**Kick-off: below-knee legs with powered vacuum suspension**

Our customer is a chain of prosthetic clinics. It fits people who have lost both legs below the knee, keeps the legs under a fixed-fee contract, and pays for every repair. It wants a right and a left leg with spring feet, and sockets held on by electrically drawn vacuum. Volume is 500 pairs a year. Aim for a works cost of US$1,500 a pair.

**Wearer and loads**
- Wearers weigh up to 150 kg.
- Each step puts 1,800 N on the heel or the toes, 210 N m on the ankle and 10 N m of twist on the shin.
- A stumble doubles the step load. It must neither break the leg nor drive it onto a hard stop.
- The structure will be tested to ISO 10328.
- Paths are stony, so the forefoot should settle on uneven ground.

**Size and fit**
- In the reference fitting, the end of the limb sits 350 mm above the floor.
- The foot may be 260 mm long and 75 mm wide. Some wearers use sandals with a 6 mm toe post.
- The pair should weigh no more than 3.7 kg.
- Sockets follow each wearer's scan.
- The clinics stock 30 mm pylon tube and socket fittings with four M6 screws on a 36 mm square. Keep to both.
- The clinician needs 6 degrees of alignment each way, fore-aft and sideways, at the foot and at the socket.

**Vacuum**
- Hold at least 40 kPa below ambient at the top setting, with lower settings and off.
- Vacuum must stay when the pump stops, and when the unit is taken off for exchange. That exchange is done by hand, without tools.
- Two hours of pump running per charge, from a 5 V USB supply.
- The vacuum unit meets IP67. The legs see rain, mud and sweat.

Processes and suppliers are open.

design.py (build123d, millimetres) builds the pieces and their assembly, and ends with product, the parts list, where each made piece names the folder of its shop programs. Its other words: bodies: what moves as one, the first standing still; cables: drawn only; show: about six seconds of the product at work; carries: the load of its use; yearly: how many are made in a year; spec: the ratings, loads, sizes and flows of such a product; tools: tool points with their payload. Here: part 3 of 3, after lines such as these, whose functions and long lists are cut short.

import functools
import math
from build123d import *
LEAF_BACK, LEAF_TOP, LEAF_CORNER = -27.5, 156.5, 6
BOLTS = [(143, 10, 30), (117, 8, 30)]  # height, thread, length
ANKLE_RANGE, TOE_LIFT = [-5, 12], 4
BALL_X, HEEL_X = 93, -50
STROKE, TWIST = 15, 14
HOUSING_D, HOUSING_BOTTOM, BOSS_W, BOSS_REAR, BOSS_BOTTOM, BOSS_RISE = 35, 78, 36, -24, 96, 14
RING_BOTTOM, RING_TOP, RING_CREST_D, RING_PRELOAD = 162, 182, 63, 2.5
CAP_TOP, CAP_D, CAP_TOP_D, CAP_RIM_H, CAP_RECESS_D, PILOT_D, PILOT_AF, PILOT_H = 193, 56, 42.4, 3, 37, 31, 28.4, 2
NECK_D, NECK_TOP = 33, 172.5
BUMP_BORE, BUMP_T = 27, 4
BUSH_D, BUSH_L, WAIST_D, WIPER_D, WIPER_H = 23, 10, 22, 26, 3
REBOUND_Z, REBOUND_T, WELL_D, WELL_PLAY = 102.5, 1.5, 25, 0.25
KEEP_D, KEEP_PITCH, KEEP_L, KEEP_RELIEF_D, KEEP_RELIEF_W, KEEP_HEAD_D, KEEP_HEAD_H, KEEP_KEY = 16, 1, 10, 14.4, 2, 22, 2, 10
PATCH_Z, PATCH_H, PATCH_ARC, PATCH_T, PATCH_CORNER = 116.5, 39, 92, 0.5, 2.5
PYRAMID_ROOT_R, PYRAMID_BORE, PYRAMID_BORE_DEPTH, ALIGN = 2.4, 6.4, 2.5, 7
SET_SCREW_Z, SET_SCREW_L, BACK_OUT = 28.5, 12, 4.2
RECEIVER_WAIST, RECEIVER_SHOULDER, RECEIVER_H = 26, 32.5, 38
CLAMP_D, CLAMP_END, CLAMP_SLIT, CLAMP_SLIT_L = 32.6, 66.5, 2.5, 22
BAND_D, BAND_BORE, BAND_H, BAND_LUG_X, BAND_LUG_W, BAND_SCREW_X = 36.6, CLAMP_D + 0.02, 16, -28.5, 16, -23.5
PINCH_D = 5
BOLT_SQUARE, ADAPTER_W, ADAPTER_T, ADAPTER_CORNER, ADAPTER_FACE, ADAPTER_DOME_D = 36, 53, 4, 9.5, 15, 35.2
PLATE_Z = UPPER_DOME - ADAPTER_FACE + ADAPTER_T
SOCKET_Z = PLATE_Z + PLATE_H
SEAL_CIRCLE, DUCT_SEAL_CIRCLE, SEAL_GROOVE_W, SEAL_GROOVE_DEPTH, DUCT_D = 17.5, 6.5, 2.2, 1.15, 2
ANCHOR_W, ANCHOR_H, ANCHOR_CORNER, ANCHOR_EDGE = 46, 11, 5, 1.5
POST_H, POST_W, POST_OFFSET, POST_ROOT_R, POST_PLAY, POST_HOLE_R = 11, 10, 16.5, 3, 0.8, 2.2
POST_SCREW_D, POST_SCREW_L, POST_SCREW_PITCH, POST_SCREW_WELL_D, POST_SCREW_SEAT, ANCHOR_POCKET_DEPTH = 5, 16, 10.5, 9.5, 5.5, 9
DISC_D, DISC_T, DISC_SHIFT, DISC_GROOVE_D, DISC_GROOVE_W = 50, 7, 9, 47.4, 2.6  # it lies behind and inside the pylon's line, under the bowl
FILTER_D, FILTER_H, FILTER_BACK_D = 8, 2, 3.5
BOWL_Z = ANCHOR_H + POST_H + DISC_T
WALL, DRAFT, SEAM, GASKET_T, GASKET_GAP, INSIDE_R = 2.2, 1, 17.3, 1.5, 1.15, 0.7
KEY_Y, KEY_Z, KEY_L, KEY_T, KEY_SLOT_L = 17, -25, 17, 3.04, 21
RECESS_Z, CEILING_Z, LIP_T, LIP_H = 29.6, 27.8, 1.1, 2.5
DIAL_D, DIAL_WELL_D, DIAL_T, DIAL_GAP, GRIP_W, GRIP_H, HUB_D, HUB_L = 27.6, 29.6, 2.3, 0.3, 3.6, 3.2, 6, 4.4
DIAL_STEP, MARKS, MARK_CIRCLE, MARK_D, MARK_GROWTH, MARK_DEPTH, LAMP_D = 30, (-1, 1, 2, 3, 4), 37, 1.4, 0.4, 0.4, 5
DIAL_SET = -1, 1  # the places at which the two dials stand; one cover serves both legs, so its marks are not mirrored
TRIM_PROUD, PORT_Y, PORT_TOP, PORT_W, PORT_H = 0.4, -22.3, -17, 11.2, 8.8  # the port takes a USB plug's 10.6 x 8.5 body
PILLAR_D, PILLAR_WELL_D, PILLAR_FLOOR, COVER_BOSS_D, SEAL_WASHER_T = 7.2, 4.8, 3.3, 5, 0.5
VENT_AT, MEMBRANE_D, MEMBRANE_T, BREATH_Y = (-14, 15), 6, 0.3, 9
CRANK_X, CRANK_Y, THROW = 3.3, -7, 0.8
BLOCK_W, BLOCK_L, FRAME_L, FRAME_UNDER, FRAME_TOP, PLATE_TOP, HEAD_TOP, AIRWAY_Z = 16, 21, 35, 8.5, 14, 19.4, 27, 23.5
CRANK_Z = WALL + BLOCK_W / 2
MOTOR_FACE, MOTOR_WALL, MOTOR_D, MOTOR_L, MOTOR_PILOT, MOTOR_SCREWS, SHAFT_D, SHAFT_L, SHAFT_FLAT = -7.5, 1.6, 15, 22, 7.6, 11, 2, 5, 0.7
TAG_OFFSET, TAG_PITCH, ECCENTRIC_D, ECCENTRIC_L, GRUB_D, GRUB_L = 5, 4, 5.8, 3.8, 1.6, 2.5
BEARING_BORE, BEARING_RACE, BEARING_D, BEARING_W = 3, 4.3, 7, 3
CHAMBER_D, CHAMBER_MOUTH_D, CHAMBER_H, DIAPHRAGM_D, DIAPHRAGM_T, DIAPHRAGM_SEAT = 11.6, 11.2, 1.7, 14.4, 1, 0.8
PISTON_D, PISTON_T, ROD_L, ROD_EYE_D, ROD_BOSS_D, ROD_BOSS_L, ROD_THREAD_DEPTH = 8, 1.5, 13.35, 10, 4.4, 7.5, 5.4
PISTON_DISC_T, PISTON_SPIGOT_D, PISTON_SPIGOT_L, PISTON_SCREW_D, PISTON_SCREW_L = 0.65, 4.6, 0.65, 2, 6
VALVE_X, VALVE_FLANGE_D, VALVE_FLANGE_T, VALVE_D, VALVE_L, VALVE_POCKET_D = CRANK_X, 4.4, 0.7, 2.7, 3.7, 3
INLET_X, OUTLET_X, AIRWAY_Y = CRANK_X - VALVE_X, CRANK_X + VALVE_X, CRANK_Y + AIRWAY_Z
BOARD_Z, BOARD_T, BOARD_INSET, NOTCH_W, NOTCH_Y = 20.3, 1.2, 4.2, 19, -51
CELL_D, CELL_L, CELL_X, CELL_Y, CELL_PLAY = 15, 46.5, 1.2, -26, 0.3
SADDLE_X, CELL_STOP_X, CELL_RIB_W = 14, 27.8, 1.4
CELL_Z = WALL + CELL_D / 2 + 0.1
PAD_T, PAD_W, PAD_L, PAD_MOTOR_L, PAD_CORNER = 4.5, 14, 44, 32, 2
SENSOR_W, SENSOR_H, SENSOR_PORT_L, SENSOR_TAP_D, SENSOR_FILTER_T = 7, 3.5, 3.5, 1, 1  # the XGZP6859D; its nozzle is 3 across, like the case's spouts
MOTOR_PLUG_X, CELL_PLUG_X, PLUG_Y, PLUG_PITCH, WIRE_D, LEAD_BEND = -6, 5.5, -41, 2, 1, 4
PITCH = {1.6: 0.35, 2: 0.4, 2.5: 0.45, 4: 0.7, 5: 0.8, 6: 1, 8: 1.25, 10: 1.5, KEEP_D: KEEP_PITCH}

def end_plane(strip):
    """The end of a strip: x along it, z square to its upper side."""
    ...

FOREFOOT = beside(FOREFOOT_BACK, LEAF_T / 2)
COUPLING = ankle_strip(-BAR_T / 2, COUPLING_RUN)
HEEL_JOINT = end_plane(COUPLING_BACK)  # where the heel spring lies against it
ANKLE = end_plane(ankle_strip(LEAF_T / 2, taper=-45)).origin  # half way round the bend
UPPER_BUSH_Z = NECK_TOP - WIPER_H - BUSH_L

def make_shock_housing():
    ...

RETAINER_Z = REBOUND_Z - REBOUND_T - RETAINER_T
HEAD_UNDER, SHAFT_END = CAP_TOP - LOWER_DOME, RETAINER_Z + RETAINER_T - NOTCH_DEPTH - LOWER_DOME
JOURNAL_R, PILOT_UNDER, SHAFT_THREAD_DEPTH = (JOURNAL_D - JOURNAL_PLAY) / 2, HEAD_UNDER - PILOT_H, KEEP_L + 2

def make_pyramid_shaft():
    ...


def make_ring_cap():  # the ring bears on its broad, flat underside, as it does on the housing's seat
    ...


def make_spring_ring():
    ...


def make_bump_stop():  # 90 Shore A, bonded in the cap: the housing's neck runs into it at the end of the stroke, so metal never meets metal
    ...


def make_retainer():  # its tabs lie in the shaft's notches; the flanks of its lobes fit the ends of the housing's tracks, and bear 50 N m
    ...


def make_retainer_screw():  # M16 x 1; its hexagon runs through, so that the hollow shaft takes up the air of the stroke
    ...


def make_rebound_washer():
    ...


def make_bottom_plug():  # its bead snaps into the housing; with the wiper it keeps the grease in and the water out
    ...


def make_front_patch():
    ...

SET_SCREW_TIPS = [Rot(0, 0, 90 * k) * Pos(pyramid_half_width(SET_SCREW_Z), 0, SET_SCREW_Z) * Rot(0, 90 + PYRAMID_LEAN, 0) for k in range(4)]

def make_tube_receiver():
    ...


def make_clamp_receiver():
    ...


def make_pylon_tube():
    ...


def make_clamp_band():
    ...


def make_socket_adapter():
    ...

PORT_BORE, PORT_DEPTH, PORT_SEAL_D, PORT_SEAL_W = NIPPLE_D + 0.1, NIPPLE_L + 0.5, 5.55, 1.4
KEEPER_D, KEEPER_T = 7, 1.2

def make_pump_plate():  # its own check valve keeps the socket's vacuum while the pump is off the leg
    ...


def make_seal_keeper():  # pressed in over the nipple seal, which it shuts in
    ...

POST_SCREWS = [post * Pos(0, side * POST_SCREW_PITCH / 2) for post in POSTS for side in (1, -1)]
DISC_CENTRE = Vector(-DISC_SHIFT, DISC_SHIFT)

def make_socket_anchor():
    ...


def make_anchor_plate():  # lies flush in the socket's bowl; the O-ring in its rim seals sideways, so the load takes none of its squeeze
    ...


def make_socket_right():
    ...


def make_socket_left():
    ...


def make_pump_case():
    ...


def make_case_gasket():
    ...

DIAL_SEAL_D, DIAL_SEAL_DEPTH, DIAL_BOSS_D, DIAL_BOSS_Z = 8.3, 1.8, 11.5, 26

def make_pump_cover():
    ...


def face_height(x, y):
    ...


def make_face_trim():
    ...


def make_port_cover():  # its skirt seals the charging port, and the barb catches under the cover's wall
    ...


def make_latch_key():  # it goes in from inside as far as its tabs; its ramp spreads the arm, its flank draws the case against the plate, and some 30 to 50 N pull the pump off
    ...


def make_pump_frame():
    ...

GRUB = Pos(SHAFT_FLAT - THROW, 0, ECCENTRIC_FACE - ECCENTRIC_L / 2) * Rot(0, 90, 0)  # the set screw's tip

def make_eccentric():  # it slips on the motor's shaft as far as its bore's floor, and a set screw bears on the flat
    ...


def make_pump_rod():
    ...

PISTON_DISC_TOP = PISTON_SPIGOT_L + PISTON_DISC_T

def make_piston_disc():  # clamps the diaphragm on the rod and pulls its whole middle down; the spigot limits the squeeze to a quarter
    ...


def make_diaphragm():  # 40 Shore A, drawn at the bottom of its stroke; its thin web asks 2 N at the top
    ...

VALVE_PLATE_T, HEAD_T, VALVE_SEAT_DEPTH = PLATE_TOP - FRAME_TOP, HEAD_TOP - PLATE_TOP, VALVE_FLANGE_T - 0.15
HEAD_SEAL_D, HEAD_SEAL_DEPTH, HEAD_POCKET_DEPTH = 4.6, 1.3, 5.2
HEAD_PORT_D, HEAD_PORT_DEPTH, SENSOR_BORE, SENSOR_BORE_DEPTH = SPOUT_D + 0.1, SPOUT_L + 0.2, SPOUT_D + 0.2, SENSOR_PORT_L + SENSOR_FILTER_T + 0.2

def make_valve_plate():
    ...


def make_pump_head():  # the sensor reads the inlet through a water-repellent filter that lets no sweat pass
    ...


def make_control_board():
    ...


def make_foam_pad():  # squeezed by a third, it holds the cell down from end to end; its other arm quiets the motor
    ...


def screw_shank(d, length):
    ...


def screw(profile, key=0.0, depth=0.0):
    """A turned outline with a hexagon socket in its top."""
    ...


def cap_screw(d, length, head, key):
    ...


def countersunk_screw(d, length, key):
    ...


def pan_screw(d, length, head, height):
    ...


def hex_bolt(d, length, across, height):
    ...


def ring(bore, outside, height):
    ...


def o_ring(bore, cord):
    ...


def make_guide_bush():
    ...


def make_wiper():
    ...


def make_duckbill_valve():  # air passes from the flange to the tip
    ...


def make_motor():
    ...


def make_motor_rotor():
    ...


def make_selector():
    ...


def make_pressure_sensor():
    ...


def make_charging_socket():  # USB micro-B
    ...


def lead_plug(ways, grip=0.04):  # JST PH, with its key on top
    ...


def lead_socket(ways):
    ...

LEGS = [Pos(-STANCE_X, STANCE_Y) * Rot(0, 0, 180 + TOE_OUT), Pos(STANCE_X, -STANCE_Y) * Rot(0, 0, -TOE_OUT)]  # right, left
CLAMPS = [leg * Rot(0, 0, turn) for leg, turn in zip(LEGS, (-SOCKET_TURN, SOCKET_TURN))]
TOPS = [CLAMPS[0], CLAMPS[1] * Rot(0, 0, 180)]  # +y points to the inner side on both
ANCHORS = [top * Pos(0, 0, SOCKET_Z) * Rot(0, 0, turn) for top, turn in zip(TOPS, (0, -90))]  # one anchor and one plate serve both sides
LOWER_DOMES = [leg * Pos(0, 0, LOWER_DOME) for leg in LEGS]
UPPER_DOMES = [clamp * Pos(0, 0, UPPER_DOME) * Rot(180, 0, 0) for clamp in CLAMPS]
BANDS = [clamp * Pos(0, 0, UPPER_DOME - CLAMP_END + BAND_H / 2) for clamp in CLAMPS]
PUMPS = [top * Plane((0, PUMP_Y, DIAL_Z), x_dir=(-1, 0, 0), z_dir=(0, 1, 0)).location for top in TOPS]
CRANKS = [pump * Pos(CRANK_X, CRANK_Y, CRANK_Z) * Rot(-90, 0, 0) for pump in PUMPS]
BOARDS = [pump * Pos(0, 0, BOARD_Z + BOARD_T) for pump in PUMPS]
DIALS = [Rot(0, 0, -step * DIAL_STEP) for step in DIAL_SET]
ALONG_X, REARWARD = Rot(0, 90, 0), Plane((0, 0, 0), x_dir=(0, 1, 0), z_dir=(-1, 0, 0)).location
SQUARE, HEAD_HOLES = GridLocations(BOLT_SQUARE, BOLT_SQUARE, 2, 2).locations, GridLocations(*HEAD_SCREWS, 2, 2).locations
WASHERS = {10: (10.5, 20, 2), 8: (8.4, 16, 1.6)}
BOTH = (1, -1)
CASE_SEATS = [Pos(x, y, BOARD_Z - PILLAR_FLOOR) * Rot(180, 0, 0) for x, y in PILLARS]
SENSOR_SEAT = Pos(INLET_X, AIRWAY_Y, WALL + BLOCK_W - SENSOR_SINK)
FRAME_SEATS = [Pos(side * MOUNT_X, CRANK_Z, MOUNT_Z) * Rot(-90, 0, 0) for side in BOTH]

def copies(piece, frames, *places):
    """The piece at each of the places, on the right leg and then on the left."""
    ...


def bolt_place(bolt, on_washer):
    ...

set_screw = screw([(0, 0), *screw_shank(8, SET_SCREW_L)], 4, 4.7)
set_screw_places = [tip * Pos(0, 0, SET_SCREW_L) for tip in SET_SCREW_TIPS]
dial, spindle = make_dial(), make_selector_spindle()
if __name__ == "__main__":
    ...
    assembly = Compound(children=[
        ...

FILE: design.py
        *copies(ring(*WASHERS[8]), LEGS, bolt_place(BOLTS[1], False)),  # Lower washer
        *copies(hex_bolt(*BOLTS[0][1:], 16, 6.4), LEGS, bolt_place(BOLTS[0], True)),  # Upper bolt
        *copies(hex_bolt(*BOLTS[1][1:], 13, 5.3), LEGS, bolt_place(BOLTS[1], True)),  # Lower bolt
        *copies(make_shock_housing(), LEGS),  # Shock housing

        *copies(make_guide_bush(), LEGS, Pos(0, 0, UPPER_BUSH_Z), Pos(0, 0, REBOUND_Z)),  # Guide bush
        *copies(make_wiper(), LEGS, Pos(0, 0, NECK_TOP - WIPER_H)),  # Wiper
        *copies(make_front_patch(), LEGS, Pos(0, 0, PATCH_Z)),  # Front patch
        *copies(make_bottom_plug(), LEGS, Pos(0, 0, HOUSING_BOTTOM)),  # Bottom plug
        *copies(make_spring_ring(), LEGS, Pos(0, 0, (RING_BOTTOM + RING_TOP) / 2)),  # Spring ring
        *copies(make_ring_cap(), LEGS, Pos(0, 0, CAP_TOP)),  # Ring cap
        *copies(make_bump_stop(), LEGS, Pos(0, 0, CAP_TOP - PILOT_H - BUMP_T)),  # Bump stop
        *copies(make_pyramid_shaft(), LOWER_DOMES),  # Pyramid shaft
        *copies(make_rebound_washer(), LEGS, Pos(0, 0, REBOUND_Z - REBOUND_T)),  # Rebound washer
        *copies(make_retainer(), LEGS, Pos(0, 0, RETAINER_Z)),  # Retainer
        *copies(make_retainer_screw(), LEGS, Pos(0, 0, RETAINER_Z) * Rot(180, 0, 0)),  # Retainer screw
        *copies(make_tube_receiver(), LOWER_DOMES),  # Tube receiver
        *copies(set_screw, LOWER_DOMES + UPPER_DOMES, *set_screw_places),  # Alignment screw
        *copies(make_pylon_tube(), LOWER_DOMES, Pos(0, 0, RECEIVER_H)),  # Pylon tube
        *copies(make_clamp_receiver(), UPPER_DOMES),  # Clamp receiver
        *copies(make_clamp_band(), BANDS),  # Clamp band
        *copies(cap_screw(PINCH_D, 16, 8.5, 4), BANDS, Pos(BAND_SCREW_X, BAND_LUG_W / 2, 0) * Rot(-90, 0, 0)),  # Pinch screw
        *copies(make_socket_adapter(), UPPER_DOMES),  # Socket adapter
        *copies(countersunk_screw(6, 35, 4), UPPER_DOMES, *[Pos(0, 0, ADAPTER_FACE - 0.08) * place for place in SQUARE]),  # Socket screw
        *copies(make_pump_plate(), TOPS, Pos(0, 0, PLATE_Z)),  # Pump plate
        *copies(o_ring(16, 1.5), TOPS, Pos(0, 0, SOCKET_Z - SEAL_GROOVE_DEPTH / 2)),  # Plate seal
        *copies(make_duckbill_valve(), TOPS, Pos(0, 0, SOCKET_Z - VALVE_SEAT_DEPTH) * Rot(180, 0, 0)),  # Socket valve
        *copies(o_ring(4, 1), PUMPS, Pos(INLET_X, AIRWAY_Y, -KEEPER_T - PORT_SEAL_W / 2)),  # Nipple seal
        *copies(make_seal_keeper(), PUMPS, Pos(INLET_X, AIRWAY_Y, -KEEPER_T)),  # Seal keeper
        *copies(make_socket_anchor(), ANCHORS),  # Socket anchor
        *copies(o_ring(5, 1.5), ANCHORS, Pos(0, 0, ANCHOR_H - SEAL_GROOVE_DEPTH / 2)),  # Duct seal
        *copies(make_anchor_plate(), ANCHORS, Pos(0, 0, BOWL_Z - DISC_T)),  # Anchor plate
        *copies(o_ring(47, 2), ANCHORS, Pos(DISC_CENTRE) * Pos(0, 0, BOWL_Z - DISC_T / 2)),  # Anchor seal
        *copies(cap_screw(POST_SCREW_D, POST_SCREW_L, 8.5, 4), ANCHORS, *[Pos(0, 0, POST_SCREW_SEAT) * place * Rot(180, 0, 0) for place in POST_SCREWS]),  # Anchor screw
        *copies(ring(0, FILTER_D + 0.09, FILTER_H), ANCHORS, Pos(0, 0, BOWL_Z - FILTER_H)),  # Air filter
        TOPS[0] * Pos(0, 0, SOCKET_Z) * make_socket_right(),  # Socket right-1
        TOPS[1] * Pos(0, 0, SOCKET_Z) * make_socket_left(),  # Socket left-1
        *copies(make_pump_case(), PUMPS),  # Pump case
        *copies(make_latch_key(), PUMPS, *[Pos(0, KEY_Y, KEY_Z) * Rot(90, 0, 0) * Rot(0, turn, 0) for turn in (0, 180)]),  # Latch key
        *copies(make_case_gasket(), PUMPS, Pos(0, 0, SEAM - (GASKET_T - GASKET_GAP) / 2)),  # Case gasket
        *copies(make_pump_cover(), PUMPS),  # Pump cover
        *copies(ring(2.2, 4.5, SEAL_WASHER_T), PUMPS, *CASE_SEATS),  # Case washer
        *copies(pan_screw(2.2, 9.5, 4.2, 1.8), PUMPS, *[seat * Pos(0, 0, SEAL_WASHER_T) for seat in CASE_SEATS]),  # Case screw
        *copies(ring(0, MEMBRANE_D, MEMBRANE_T), PUMPS, Pos(*VENT_AT, WALL)),  # Vent membrane
        *copies(make_face_trim(), PUMPS, Pos(0, 0, RECESS_Z)),  # Face trim
        *copies(make_port_cover(), PUMPS, Pos(0, 0, RECESS_Z)),  # Port cover
        *copies(ring(0, LAMP_D - 0.05, 8), PUMPS, Pos(0, MARK_CIRCLE / 2, face_height(0, MARK_CIRCLE / 2) + 0.2 - 8)),  # Light pipe
        *[pump * Pos(0, 0, RECESS_Z + DIAL_GAP) * turn * dial for pump, turn in zip(PUMPS, DIALS)],  # Dial
        *copies(o_ring(6, 1.5), PUMPS, Pos(0, 0, RECESS_Z - DIAL_SEAL_DEPTH + 0.75)),  # Dial seal
        *copies(make_pump_frame(), CRANKS),  # Pump frame
        *copies(ring(2.5, 5, SEAL_WASHER_T), CRANKS, *FRAME_SEATS),  # Frame washer
        *copies(pan_screw(2.5, 8, 5, 2.1), CRANKS, *[seat * Pos(0, 0, SEAL_WASHER_T) for seat in FRAME_SEATS]),  # Frame screw
        *copies(make_motor(), CRANKS, Pos(MOTOR_FACE, 0, 0) * ALONG_X),  # Motor
        *copies(make_motor_rotor(), CRANKS, Pos(MOTOR_FACE, 0, 0) * ALONG_X),  # Motor rotor
        *copies(cap_screw(1.6, 4, 3, 1.5), CRANKS, *[Pos(MOTOR_FACE + MOTOR_WALL, side * MOTOR_SCREWS / 2, 0) * ALONG_X for side in BOTH]),  # Motor screw
        *copies(make_eccentric(), CRANKS, Pos(0, 0, -THROW) * ALONG_X),  # Eccentric
        *copies(screw([(0, 0), *screw_shank(GRUB_D, GRUB_L)], 0.7, 1), CRANKS, Pos(0, 0, -THROW) * ALONG_X * GRUB * Pos(0, 0, GRUB_L)),  # Eccentric screw
        *copies(ring(BEARING_BORE, BEARING_RACE, BEARING_W), CRANKS, Pos(-BEARING_W / 2, 0, -THROW) * ALONG_X),  # Crank bearing inner ring
        *copies(ring(BEARING_RACE + 0.06, BEARING_D, BEARING_W), CRANKS, Pos(-BEARING_W / 2, 0, -THROW) * ALONG_X),  # Crank bearing outer ring
        *copies(make_pump_rod(), CRANKS, Pos(0, 0, -THROW)),  # Pump rod
        *copies(make_diaphragm(), CRANKS, Pos(0, 0, FRAME_TOP - DIAPHRAGM_SEAT)),  # Diaphragm
        *copies(make_piston_disc(), CRANKS, Pos(0, 0, ROD_L - THROW)),  # Piston disc
        *copies(countersunk_screw(PISTON_SCREW_D, PISTON_SCREW_L, 1.3), CRANKS, Pos(0, 0, ROD_L - THROW + PISTON_DISC_TOP - 0.06)),  # Piston screw
        *copies(make_valve_plate(), CRANKS, Pos(0, 0, FRAME_TOP)),  # Valve plate
        *copies(make_duckbill_valve(), CRANKS, Pos(-VALVE_X, 0, PLATE_TOP - VALVE_SEAT_DEPTH) * Rot(180, 0, 0), Pos(VALVE_X, 0, PLATE_TOP + VALVE_FLANGE_T - VALVE_SEAT_DEPTH)),  # Check valve
        *copies(make_pump_head(), CRANKS, Pos(0, 0, PLATE_TOP)),  # Pump head
        *copies(cap_screw(2, 16, 3.8, 1.5), CRANKS, *[Pos(0, 0, HEAD_TOP) * place for place in HEAD_HOLES]),  # Head screw
        *copies(o_ring(3, 1), PUMPS, *[Pos(x, AIRWAY_Y, WALL + HEAD_SEAL_DEPTH / 2) for x in (INLET_X, OUTLET_X)], SENSOR_SEAT * Pos(0, 0, -HEAD_SEAL_DEPTH / 2)),  # Head seal
        *copies(ring(0, SENSOR_BORE + 0.09, SENSOR_FILTER_T), PUMPS, SENSOR_SEAT * Pos(0, 0, -SENSOR_BORE_DEPTH)),  # Sensor filter
        *copies(ring(0, CELL_D, CELL_L), PUMPS, Pos(CELL_X - CELL_L / 2, CELL_Y, CELL_Z) * ALONG_X),  # Cell
        *copies(make_foam_pad(), PUMPS, Pos(CELL_X - PAD_L / 2, CELL_Y - PAD_W / 2, BOARD_Z - PAD_T)),  # Foam pad
        *copies(make_control_board(), PUMPS, Pos(0, 0, BOARD_Z)),  # Control board
        *copies(make_pressure_sensor(), PUMPS, Pos(INLET_X, AIRWAY_Y, BOARD_Z)),  # Pressure sensor
        *copies(make_selector(), BOARDS),  # Selector
        *[board * turn * spindle for board, turn in zip(BOARDS, DIALS)],  # Selector spindle
        *copies(make_charging_socket(), BOARDS, Pos(0, PORT_Y)),  # Charging socket
        *copies(lead_socket(2), BOARDS, Pos(MOTOR_PLUG_X, PLUG_Y)),  # Motor socket
        *copies(lead_plug(2), BOARDS, Pos(MOTOR_PLUG_X, PLUG_Y)),  # Motor plug
        *copies(lead_socket(3), BOARDS, Pos(CELL_PLUG_X, PLUG_Y)),  # Cell socket
        *copies(lead_plug(3), BOARDS, Pos(CELL_PLUG_X, PLUG_Y)),  # Cell plug
    ])


# ---------------------------------------------------------------- product

SIDES = ["right", "left"]
BLACK, GREY, SLATE, SILVER = "#1d1c1b paint", "#9b9b99 paint", "#3b3e46 plastic", "#b4b4b8 paint"
MADE = {  # material, finish
    "Base spring right": ("TPU", "#262626 plastic"), "Base spring left": ("TPU", "#262626 plastic"),
    "Forefoot spring": ("alloy steel 42CrMo4", "#241d18 paint"), "Coupling spring": ("aluminium 7075-T6", BLACK), "Heel spring": ("aluminium 7075-T6", BLACK),
    "Toe cap": ("TPU", "black plastic"), "Heel cap": ("TPU", "black plastic"),
    "Heel wedge": ("rubber NBR", "#4a4a4c rubber"), "Heel sleeve": ("alloy steel 42CrMo4", "zinc steel"),
    "Backing plate": ("aluminium 7075-T6", "black anodised aluminium"), "Shock housing": ("aluminium 7075-T6", GREY),
    "Front patch": ("PET", "#1f1c20 plastic"), "Bottom plug": ("rubber NBR", "black rubber"), "Spring ring": ("rubber NR", "#222224 rubber"),
    "Ring cap": ("aluminium 7075-T6", GREY), "Pyramid shaft": ("stainless steel 420", "stainless steel"), "Rebound washer": ("rubber NBR", "black rubber"),
    "Bump stop": ("rubber NBR", "black rubber"), "Retainer": ("stainless steel 420", "stainless steel"), "Retainer screw": ("aluminium 7075-T6", "aluminium"),
    "Pump plate": ("aluminium 6061-T6", "aluminium"), "Seal keeper": ("aluminium 6061-T6", "aluminium"),
    "Socket anchor": ("aluminium 7075-T6", "aluminium"), "Anchor plate": ("aluminium 7075-T6", "aluminium"),
    "Socket right": ("PA12", "#252523 paint"), "Socket left": ("PA12", "#252523 paint"),
    "Pump case": ("PC-ABS", SLATE), "Pump cover": ("PC-ABS", SLATE), "Case gasket": ("silicone", "black rubber"), "Latch key": ("stainless steel 304", "stainless steel"),
    "Face trim": ("PC-ABS", SILVER), "Dial": ("PC-ABS", SILVER), "Port cover": ("silicone", "#33363c rubber"),
    "Pump frame": ("aluminium 6061-T6", "aluminium"), "Eccentric": ("brass C360", "brass"), "Pump rod": ("PA6-GF30", "black plastic"), "Diaphragm": ("silicone", "black rubber"),
    "Piston disc": ("stainless steel 303", "stainless steel"), "Valve plate": ("acetal (POM)", "white plastic"), "Pump head": ("acetal (POM)", "white plastic"), "Foam pad": ("foam", "grey foam"), "Control board": ("FR4", "green"),
}
STANDARD = {  # every machine screw goes in with medium thread locker; past 3 degrees of alignment the far set screw is changed for an M8 x 16
    "Heel screw": "ISO10642 M6x12", "Upper bolt": "ISO4017 M10x30", "Lower bolt": "ISO4017 M8x30", "Upper washer": "ISO7089 M10", "Lower washer": "ISO7089 M8",
    "Anchor screw": "ISO4762 M5x16", "Alignment screw": "ISO4026 M8x12", "Pinch screw": "ISO4762 M5x16", "Socket screw": "ISO10642 M6x35",
    "Plate seal": "ORING 16x1.5", "Nipple seal": "ORING 4x1", "Dial seal": "ORING 6x1.5", "Head seal": "ORING 3x1", "Anchor seal": "ORING 47x2", "Duct seal": "ORING 5x1.5",
    "Case screw": "TAPPING 2.2x9.5", "Eccentric screw": "ISO4026 M1.6x2.5", "Piston screw": "ISO10642 M2x6",
    "Frame screw": "ISO7045 M2.5x8", "Motor screw": "ISO4762 M1.6x4", "Head screw": "ISO4762 M2x16", "Crank bearing inner ring": "BEARING 683", "Crank bearing outer ring": "BEARING 683",
}
MOTOR, SELECTOR = "ironless DC motor 15 x 22, 3.7 V 1 W, ball bearings, shaft with a flat", "rotary switch 10 x 10, coded, 30 degree detent"
TUBE_ADAPTER = "prosthetic tube adapter 30 mm, Ti-6Al-4V head on a 7075 tube, ISO 10328, 150 kg"
CLAMP_ADAPTER = "prosthetic tube clamp adapter 30 mm, Ti-6Al-4V, ISO 10328, 150 kg"
UNITS = {  # name, material, finish, grams
    "Tube receiver": (TUBE_ADAPTER, "titanium", "stainless steel", 46), "Pylon tube": (TUBE_ADAPTER, "aluminium 7075-T6", "aluminium", 27),
    "Clamp receiver": (CLAMP_ADAPTER, "titanium", "stainless steel", 44), "Clamp band": (CLAMP_ADAPTER, "aluminium 7075-T6", "#222222 paint", 15),
    "Socket adapter": ("prosthetic four-hole pyramid adapter, Ti-6Al-4V, ISO 10328, 150 kg", "titanium", "stainless steel", 61),
    "Guide bush": ("wrapped bush ISO 3547, 20 x 23 x 10, PTFE-lined, greased", "steel", "bronze", 7),
    "Wiper": ("press-in rod wiper 20 x 26 x 3", "rubber NBR", "black rubber", 1), "Air filter": ("sintered PE filter disc 8 x 2", "HDPE", "white plastic", 0.1),
    "Vent membrane": ("self-adhesive vent 6 x 0.3, ePTFE on a polyester backing", "PET", "white plastic", 0.01),
    "Sensor filter": ("hydrophobic sintered PE filter disc 3.2 x 1", "HDPE", "white plastic", 0.01),
    "Case washer": ("nylon sealing washer 2.2 x 4.5 x 0.5", "PA6", "white plastic", 0.01), "Frame washer": ("nylon sealing washer 2.5 x 5 x 0.5", "PA6", "white plastic", 0.01),
    "Light pipe": ("light pipe 5 x 8", "PC", "#b9cf5a plastic", 0.2),
    **dict.fromkeys(("Check valve", "Socket valve"), ("duckbill valve 2.7", "silicone", "#d07030 rubber", 0.05)),
    "Motor": (MOTOR, "steel", "nickel", 18), "Motor rotor": (MOTOR, "steel", "stainless steel", 0.7),
    "Cell": ("Li-ion cell 14430, 3.7 V 650 mAh, with protection circuit and thermistor", "steel", "#2a62b0 plastic", 18),
    "Pressure sensor": ("gauge pressure sensor 7 x 7, -100 to 0 kPa, I2C", "PA6", "black plastic", 0.3),
    "Selector": (SELECTOR, "PA6", "black plastic", 0.6), "Selector spindle": (SELECTOR, "PA6", "white plastic", 0.1),
    "Charging socket": ("USB micro-B socket, upright, 5 V", "stainless steel 304", "nickel", 0.4),
    "Motor socket": ("JST PH socket, 2 ways, 2 A", "PA6", "white plastic", 0.3), "Motor plug": ("JST PH plug, 2 ways, 2 A", "PA6", "white plastic", 0.1),
    "Cell socket": ("JST PH socket, 3 ways, 2 A", "PA6", "white plastic", 0.4), "Cell plug": ("JST PH plug, 3 ways, 2 A", "PA6", "white plastic", 0.15),
}
PER_LEG = {"Toe cap": 2, "Heel screw": 2, "Heel sleeve": 2, "Guide bush": 2, "Socket screw": 4, "Anchor screw": 4, "Latch key": 2, "Case screw": 4, "Frame screw": 2, "Motor screw": 2,
           "Check valve": 2, "Head screw": 4, "Head seal": 3, "Case washer": 4, "Frame washer": 2}
LOOSENED = round(360 * BACK_OUT / PITCH[8])  # degrees by which an alignment screw is backed out


def thread(d, start, end):
    return {"male": False, "d": d, "pitch": PITCH[d], "from": list(start), "to": list(end)}


def at(frame, *point):
    return list((frame * Pos(*point)).position)


def way(frame, *direction):
    return list((frame * Pos(*direction)).position - frame.position)


pieces = {name: {"folder": name.lower().replace(" ", "_"), "material": material, "finish": finish} for name, (material, finish) in MADE.items()}
pieces |= {name: {"bought": size} for name, size in STANDARD.items()}
pieces |= {name: {"bought": unit, "material": material, "finish": finish, "grams": grams} for name, (unit, material, finish, grams) in UNITS.items()}
pieces["Motor"]["threads"] = [thread(1.6, (0, side * MOTOR_SCREWS / 2, 0), (0, side * MOTOR_SCREWS / 2, -3)) for side in BOTH]
for name in "Tube receiver", "Clamp receiver":
    pieces[name]["threads"] = [thread(8, at(tip, 0, 0, SET_SCREW_L), at(tip, 0, 0, 5.5)) for tip in SET_SCREW_TIPS]
pieces["Clamp band"]["threads"] = [thread(PINCH_D, (BAND_SCREW_X, -CLAMP_SLIT / 2, 0), (BAND_SCREW_X, -BAND_LUG_W / 2, 0))]
pieces["Retainer screw"]["threads"] = [{**thread(KEEP_D, (0, 0, -KEEP_RELIEF_W), (0, 0, -KEEP_L)), "male": True}]
pieces["Pyramid shaft"]["threads"] = [thread(KEEP_D, (0, 0, SHAFT_END), (0, 0, SHAFT_END + SHAFT_THREAD_DEPTH))]
for name in ("Alignment screw", "Socket screw", "Anchor screw", "Pinch screw", "Piston screw", "Heel screw", "Frame screw", "Case screw", "Upper bolt", "Lower bolt", "Upper washer", "Lower washer"):
    pieces[name]["finish"] = "stainless steel"
for name in "Socket right", "Socket left":
    pieces[name]["inside"] = "#5c5c5e paint"

def leg_product(k):
    """Bodies, joins, joints, cables and steps of assembly for one leg."""
    side, leg, top, pump, crank = SIDES[k], LEGS[k], TOPS[k], PUMPS[k], CRANKS[k]

    def every(*names):
        return [f"{name}-{k * PER_LEG.get(name, 1) + n + 1}" for name in names for n in range(PER_LEG.get(name, 1))]

    def one(name, n=0):
        return every(name)[n]

    def put(what, frame, direction, travel):
        return {"put": what if isinstance(what, list) else every(what), "from": way(frame, *direction), "travel": travel}

    def group(name, *steps):
        return {"group": f"{side} {name}", "steps": list(steps)}

    def built(name):
        return [f"@{side} {name}"]

    base, socket = f"Base spring {side}-1", f"Socket {side}-1"
    screws = {"lower": [f"Alignment screw-{4 * k + n + 1}" for n in range(4)], "upper": [f"Alignment screw-{4 * k + n + 9}" for n in range(4)]}
    domes = {"lower": LOWER_DOMES[k], "upper": UPPER_DOMES[k]}
    bodies = {
        f"{side} housing": every("Shock housing", "Guide bush", "Wiper", "Front patch", "Bottom plug", "Spring ring", "Backing plate", "Upper bolt", "Lower bolt", "Upper washer", "Lower washer"),
        f"{side} shaft": every("Pyramid shaft", "Ring cap", "Bump stop", "Rebound washer", "Retainer", "Retainer screw"),
        f"{side} pylon": every("Tube receiver", "Pylon tube", "Clamp receiver", "Clamp band", "Pinch screw"),
        f"{side} socket": [socket] + every(
            "Socket adapter", "Socket screw", "Pump plate", "Plate seal", "Socket valve", "Nipple seal", "Seal keeper", "Socket anchor", "Duct seal", "Anchor seal", "Anchor plate", "Anchor screw", "Air filter",
            "Sensor filter", "Pump case", "Latch key", "Case gasket", "Pump cover", "Case screw",
            "Case washer", "Frame washer", "Vent membrane", "Face trim", "Port cover", "Light pipe", "Dial seal", "Pump frame", "Frame screw", "Motor", "Motor screw", "Diaphragm", "Valve plate", "Check valve", "Pump head", "Head screw",
            "Head seal", "Cell", "Foam pad", "Control board", "Pressure sensor", "Selector", "Charging socket", "Motor socket", "Motor plug", "Cell socket", "Cell plug"),
        f"{side} dial": every("Dial", "Selector spindle"),
        f"{side} crank": every("Motor rotor", "Eccentric", "Eccentric screw", "Crank bearing inner ring"),
        f"{side} rod": every("Pump rod", "Piston disc", "Piston screw", "Crank bearing outer ring"),
    }
    pairs = [("Toe cap", "Forefoot spring", "glue"), ("Heel cap", "Heel spring", "glue"), ("Heel wedge", "Coupling spring", "glue"), ("Heel wedge", "Heel spring", "glue"),
             ("Heel sleeve", "Heel spring", "press"), ("Guide bush", "Shock housing", "press"), ("Wiper", "Shock housing", "press"), ("Bump stop", "Ring cap", "glue"),
             ("Bottom plug", "Shock housing", "snap"), ("Front patch", "Shock housing", "glue"), ("Pylon tube", "Tube receiver", "glue"), ("Clamp receiver", "Pylon tube", "clamp"),
             ("Clamp band", "Clamp receiver", "clamp"), ("Air filter", "Anchor plate", "press"), ("Seal keeper", "Pump plate", "press"), ("Latch key", "Pump case", "glue"), ("Latch key", "Pump plate", "snap"),
             ("Face trim", "Pump cover", "glue"), ("Port cover", "Pump cover", "snap"), ("Vent membrane", "Pump case", "glue"), ("Light pipe", "Pump cover", "glue"), ("Dial", "Selector spindle", "press"),
             ("Sensor filter", "Pump head", "press"), ("Crank bearing inner ring", "Eccentric", "press"), ("Crank bearing outer ring", "Pump rod", "glue"),
             ("Foam pad", "Control board", "glue"), ("Motor plug", "Motor socket", "press"), ("Cell plug", "Cell socket", "press"),
             *[(part, "Control board", "solder") for part in ("Pressure sensor", "Selector", "Charging socket", "Motor socket", "Cell socket")]]
    joins = [[copy, one(other), how] for name, other, how in pairs for copy in every(name)]
    joins += [[copy, socket, "glue"] for copy in every("Socket anchor", "Anchor plate")]

    joints = [
        # The ankle bends all along the leaves, 5 degrees under a rated step and 10 under two
        {"name": f"{side} ankle", "type": "hinge", "on": "feet", "moves": f"{side} housing", "at": at(leg, ANKLE), "axis": way(leg, 0, 1, 0), "range": ANKLE_RANGE, "flexes": one("Forefoot spring")},
        {"name": f"{side} shock", "type": "turn-slide", "on": f"{side} housing", "moves": f"{side} shaft", "at": at(leg, 0, 0, RING_TOP), "axis": [0, 0, -1],
         "range": {"slide": [0, STROKE], "turn": [-TWIST, TWIST]}},
    ]
    for level, on, moves, pyramid in ("lower", "shaft", "pylon", "Pyramid shaft"), ("upper", "pylon", "socket", "Socket adapter"):
        loosened = {}
        for n, (copy, tip) in enumerate(zip(screws[level], SET_SCREW_TIPS)):
            name = f"{side} {level} screw {n + 1}"
            bodies[name], loosened[name] = [copy], LOOSENED
            joints.append({"name": name, "type": "screw", "on": f"{side} pylon", "moves": name, "at": at(domes[level] * tip, 0, 0, SET_SCREW_L),
                           "axis": way(domes[level] * tip, 0, 0, 1), "pitch": PITCH[8], "range": [0, loosened[name]]})
        joints.append({"name": f"{side} {level} alignment", "type": "ball", "on": f"{side} {on}", "moves": f"{side} {moves}", "at": at(domes[level], 0, 0, 0), "axis": [0, 0, 1],
                       "range": {"tilt": [-ALIGN, ALIGN], "lean": [-ALIGN, ALIGN], "turn": [0, 0]}, "after": loosened, "holds_by": [screws[level][0], one(pyramid)]})
    joints += [
        {"name": f"{side} dial", "type": "hinge", "on": f"{side} socket", "moves": f"{side} dial", "at": at(pump, 0, 0, RECESS_Z), "axis": way(pump, 0, 0, -1),
         "range": [(end - DIAL_SET[k]) * DIAL_STEP for end in (MARKS[0], MARKS[-1])], "holds_by": every("Selector spindle", "Selector")},
        {"name": f"{side} pump", "type": "hinge", "on": f"{side} socket", "moves": f"{side} crank", "at": at(crank, MOTOR_FACE, 0, 0), "axis": way(crank, 1, 0, 0)},
        {"name": f"{side} crank pin", "type": "hinge", "on": f"{side} crank", "moves": f"{side} rod", "at": at(crank, 0, 0, -THROW), "axis": way(crank, 1, 0, 0)},
    ]
    # The diaphragm guides the rod's end and lets it rock
    loops = [{"between": [f"{side} socket", f"{side} rod"], "type": "slot", "at": at(crank, 0, 0, ROD_L - THROW), "axis": way(crank, 1, 0, 0), "along": way(crank, 0, 0, 1)}]
    stops = [{"joint": f"{side} shock.slide", "at": STROKE, "between": every("Bump stop", "Shock housing")},
             {"joint": f"{side} shock.slide", "at": 0, "between": every("Rebound washer", "Shock housing")},
             *[{"joint": f"{side} shock.turn", "at": end * TWIST, "between": every("Retainer", "Shock housing")} for end in BOTH]]
    springs = [{"copy": one("Spring ring"), "from": [f"{side} housing", at(leg, 0, 0, RING_BOTTOM)], "to": [f"{side} shaft", at(leg, 0, 0, RING_TOP)]},
               {"copy": one("Diaphragm"), "from": [f"{side} socket", at(crank, 0, 0, FRAME_TOP)], "to": [f"{side} rod", at(crank, 0, 0, ROD_L - THROW)]},
               *[{"copy": one(leaf), "from": ["feet", at(leg, end_plane(strip).origin)], "to": [f"{side} housing", at(leg, strip[0][0], 0, LEAF_TOP)]}
                 for leaf, strip in (("Forefoot spring", FOREFOOT), ("Coupling spring", COUPLING))]]
    limbs = [{"name": f"{side} {toe} toe", "of": base, "box": [[BALL_X, min(0, y), -5], [180, max(0, y), 40]], "at": at(leg, BALL_X, y / 4, 3), "axis": way(leg, 0, -1, 0), "range": [0, TOE_LIFT]}
             for toe, y in (("inner", 50 * BOTH[k]), ("outer", -50 * BOTH[k]))]
    drives = [{"joint": f"{side} pump", "by": every("Motor", "Motor rotor"), "rated": 0.002, "peak": 0.007, "speed": 27000}]

    def lead(finish, x, *rest):
        """A wire from its plug, down through the board's notch and back under the board."""
        level = BOARD_Z + BOARD_T + 2.6
        points = [((x, PLUG_Y - 5.4, level), (0, -1, 0)), ((x, NOTCH_Y, level), (0, -1, 0)), ((x, NOTCH_Y - LEAD_BEND, level - LEAD_BEND), (0, 0, -1)),
                  ((x, NOTCH_Y, level - 2 * LEAD_BEND), (0, 1, 0)), *rest]
        return {"d": WIRE_D, "finish": f"{finish} plastic", "through": [[f"{side} socket", at(pump, *point), way(pump, *heading)] for point, heading in points]}

    # The motor's leads pass over the cell's end stop, 2.5 clear of the cell
    tag_x, tag_y, wall_x = CRANK_X + MOTOR_FACE - MOTOR_L - 0.75, CRANK_Y - TAG_OFFSET - 0.75, CELL_X - CELL_L / 2 - 3 * WIRE_D
    cables = [lead(finish, MOTOR_PLUG_X + n * PLUG_PITCH / 2, ((-15, -43, z + 3), (-1, 0.4, -0.1)), ((wall_x, CELL_Y - 4, z + 3), (0, 1, 0)), ((tag_x, tag_y, z), (0, 1, 0)))
              for finish, n, z in (("red", -1, CRANK_Z - TAG_PITCH / 2), ("black", 1, CRANK_Z + TAG_PITCH / 2))]
    cables += [lead(finish, CELL_PLUG_X + n * PLUG_PITCH, ((SADDLE_X + 5 + n * PLUG_PITCH, CELL_Y - CELL_D / 2, CELL_Z), (0, 1, 0))) for finish, n in (("red", -1), ("black", 0), ("white", 1))]

    up, down, rear, heel_plane = (0, 0, 1), (0, 0, -1), (-1, 0, 0), leg * HEEL_JOINT.location
    order = [
        group("cap", {"put": every("Ring cap")}, put("Bump stop", leg, down, 12)),
        group("shock unit",
              {"put": every("Shock housing")}, put([one("Guide bush", 0)], leg, up, 20), put([one("Guide bush", 1)], leg, down, 40), put("Wiper", leg, up, 6), put("Spring ring", leg, up, 20),
              put(built("cap"), leg, up, 10), put("Pyramid shaft", leg, up, 95), put("Rebound washer", leg, down, 28), put("Retainer", leg, down, 28), put("Retainer screw", leg, down, 38),
              put("Front patch", leg, (1, 0, 0), 10), put("Bottom plug", leg, down, 6)),
        group("heel", {"put": every("Heel spring")}, put("Heel sleeve", heel_plane, down, 10), put("Heel cap", leg, up, 6)),
        group("forefoot", {"put": every("Forefoot spring")}, put("Toe cap", leg, up, 8)),
        # The base spring is bowed to hook its pockets over the leaves' ends
        group("foot",
              {"put": every("Coupling spring")}, put("Heel wedge", heel_plane, down, 12), put(built("heel"), heel_plane, down, 25), put("Heel screw", heel_plane, up, 18),
              put(built("forefoot"), leg, (1, 0, 0.3), 20), put(built("shock unit"), leg, (1, 0, 0), 20), put("Backing plate", leg, rear, 10),
              put(every("Upper washer", "Lower washer"), leg, rear, 6), put(every("Upper bolt", "Lower bolt"), leg, rear, 35), put([base], leg, down, 30)),
        {"put": built("foot"), "from": [0, 0, 1], "travel": 30},
        group("pylon", {"put": every("Tube receiver", "Pylon tube")}, put(every("Clamp receiver", "Clamp band"), leg, up, 35), put("Pinch screw", CLAMPS[k], (0, 1, 0), 20)),
        put(built("pylon"), leg, up, 18),
        *[put([copy], domes["lower"] * tip, up, 14) for copy, tip in zip(screws["lower"], SET_SCREW_TIPS)],
        group("pump plate", {"put": every("Pump plate")}, put(every("Plate seal", "Socket valve"), top, up, 5), put("Nipple seal", pump, up, 5), put("Seal keeper", pump, up, 5)),
        group("anchor plate", {"put": every("Anchor plate")}, put(every("Air filter", "Anchor seal"), top, up, 5)),
        group("socket",
              {"put": every("Socket anchor")}, put("Duct seal", top, up, 5), put([socket], top, up, 14), put(built("anchor plate"), top, up, 230), put("Anchor screw", top, down, 25),
              put(built("pump plate"), top, down, 10), put("Socket adapter", top, down, 10), put("Socket screw", top, down, 38)),
        put(built("socket"), leg, up, 18),
        *[put([copy], domes["upper"] * tip, up, 14) for copy, tip in zip(screws["upper"], SET_SCREW_TIPS)],
        group("rod", {"put": every("Pump rod")}, put("Diaphragm", crank, up, 4), put("Piston disc", crank, up, 4), put("Piston screw", crank, up, 8)),
        group("eccentric", {"put": every("Eccentric")}, put(every("Crank bearing inner ring", "Crank bearing outer ring"), crank, (1, 0, 0), 6)),
        group("pump unit",
              {"put": every("Pump frame")}, put(every("Motor", "Motor rotor"), crank, rear, 10), put("Motor screw", crank, (1, 0, 0), 8), put(built("rod"), crank, up, 22),
              put(built("eccentric"), crank, (1, 0, 0), 10), put("Eccentric screw", crank, down, 6), put("Valve plate", crank, up, 5), put("Check valve", crank, up, 6),
              put("Pump head", crank, up, 6), put("Head screw", crank, up, 18), put("Sensor filter", pump, up, 8), put(every("Head seal")[:2], pump, down, 3), put(every("Head seal")[2:], pump, up, 3)),
        group("board",
              {"put": every("Control board")}, put(every("Selector", "Selector spindle"), pump, up, 5), put(every("Charging socket", "Motor socket", "Cell socket"), pump, up, 5),
              put(every("Pressure sensor", "Foam pad"), pump, down, 5)),
        group("cover", {"put": every("Pump cover")}, put(every("Face trim", "Dial seal"), pump, up, 5), put("Light pipe", pump, up, 10), put("Case gasket", pump, down, 5)),
        group("pump",
              {"put": every("Pump case")}, put([one("Latch key", 0)], pump, rear, 8), put([one("Latch key", 1)], pump, (1, 0, 0), 8), put("Vent membrane", pump, up, 22),
              put(built("pump unit"), pump, up, 22), put("Frame washer", pump, down, 10), put("Frame screw", pump, down, 10), put("Cell", pump, up, 22), put(built("board"), pump, up, 10),
              put(every("Motor plug", "Cell plug"), pump, (0, -1, 0), 6), put(built("cover"), pump, up, 18), put("Case washer", pump, down, 20), put("Case screw", pump, down, 30),
              put(every("Dial", "Port cover"), pump, up, 8)),
        put(built("pump"), pump, up, 50),
    ]
    return {"bodies": bodies, "joins": joins, "joints": joints, "loops": loops, "stops": stops, "springs": springs, "limbs": limbs, "drives": drives, "cables": cables, "order": order}


right, left = leg_product(0), leg_product(1)
WEARER_KG, STEP_N, ANKLE_NM, TWIST_NM = 150, 1800, 210, 10  # a step is 1.2 times the wearer's weight, and 1.4 N m a kg at the ankle


def both_legs(moves):
    return {f"{side} {joint}": value for side in SIDES for joint, value in moves.items()}


def stance(side, other):
    return [{"move": {f"{side} ankle": -4, f"{side} shock.slide": 5, f"{side} shock.turn": -5, f"{other} inner toe": 0, f"{other} outer toe": 0}, "seconds": 0.4},
            {"move": {f"{side} ankle": 7, f"{side} shock.slide": 8, f"{side} shock.turn": 7}, "seconds": 0.8},
            {"move": {f"{side} ankle": 0, f"{side} shock.slide": 0, f"{side} shock.turn": 0}, "seconds": 0.4},
            {"move": {f"{side} inner toe": TOE_LIFT, f"{side} outer toe": TOE_LIFT}, "seconds": 0.2}]


product = {
    "name": "Pair of below-knee vacuum prostheses",
    "yearly": 500,
    "pieces": pieces,
    "bodies": {"feet": ["Base spring right-1", "Base spring left-1"], **right["bodies"], **left["bodies"]},
    **{word: right[word] + left[word] for word in right if word not in ("bodies", "cables")},
    # Each pump has three rails. VBUS: 5 V, 0.3 A from the USB socket to the charger.
    # VBAT: 3.7 V from the protected cell, by three leads (plus, minus, thermistor) and a 2 A fuse; 0.3 A running, 1.2 A stalled.
    # Motor: two leads from the motor plug, switched by Q1 with its flyback diode. Selector, pressure sensor and lamp sit on the board.
    # VCC: controller and sensor, from VBAT through Q2. The selector's common is on ground, so none of its contacts can feed this rail.
    # There is no stop button: at its off mark the dial's switch turns Q2 off, which cuts VCC, and so Q1's gate drive.
    "cables": right["cables"] + left["cables"],
    "carries": [{"on": [f"Socket {side}-1"], "newtons": STEP_N} for side in SIDES],
    "tools": [{"on": f"Socket {side}-1", "at": at(top, 0, 0, SOCKET_Z + BOWL_Z), "payload_kg": WEARER_KG} for side, top in zip(SIDES, TOPS)],
    "spec": {
        "grams": 3700,
        "size": [None, None, 550], "volts": 3.7, "watts": 1.2, "run_hours": 2, "ip": 67,
        "loads": [{"joint": joint, "newton_metres": torque} for joint, torque in (("right ankle", ANKLE_NM), ("right shock.turn", TWIST_NM))],  # the left leg is alike
        "flows": [{"of": "air", "bar": 0.6, "in": at(top, 0, 0, SOCKET_Z + ANCHOR_H + POST_H), "out": at(pump, OUTLET_X, AIRWAY_Y, 1.5), "bore": 0.8} for top, pump in zip(TOPS, PUMPS)],
    },
    "show": [{"move": {"right dial": 4 * DIAL_STEP, "left dial": 2 * DIAL_STEP}, "seconds": 0.6},
             {"move": both_legs({"pump": 1080}), "light": True, "seconds": 0.6, "steady": True},
             *stance("right", "left"), *stance("left", "right"), {"move": {"left inner toe": 0, "left outer toe": 0}, "seconds": 0.2}],
}
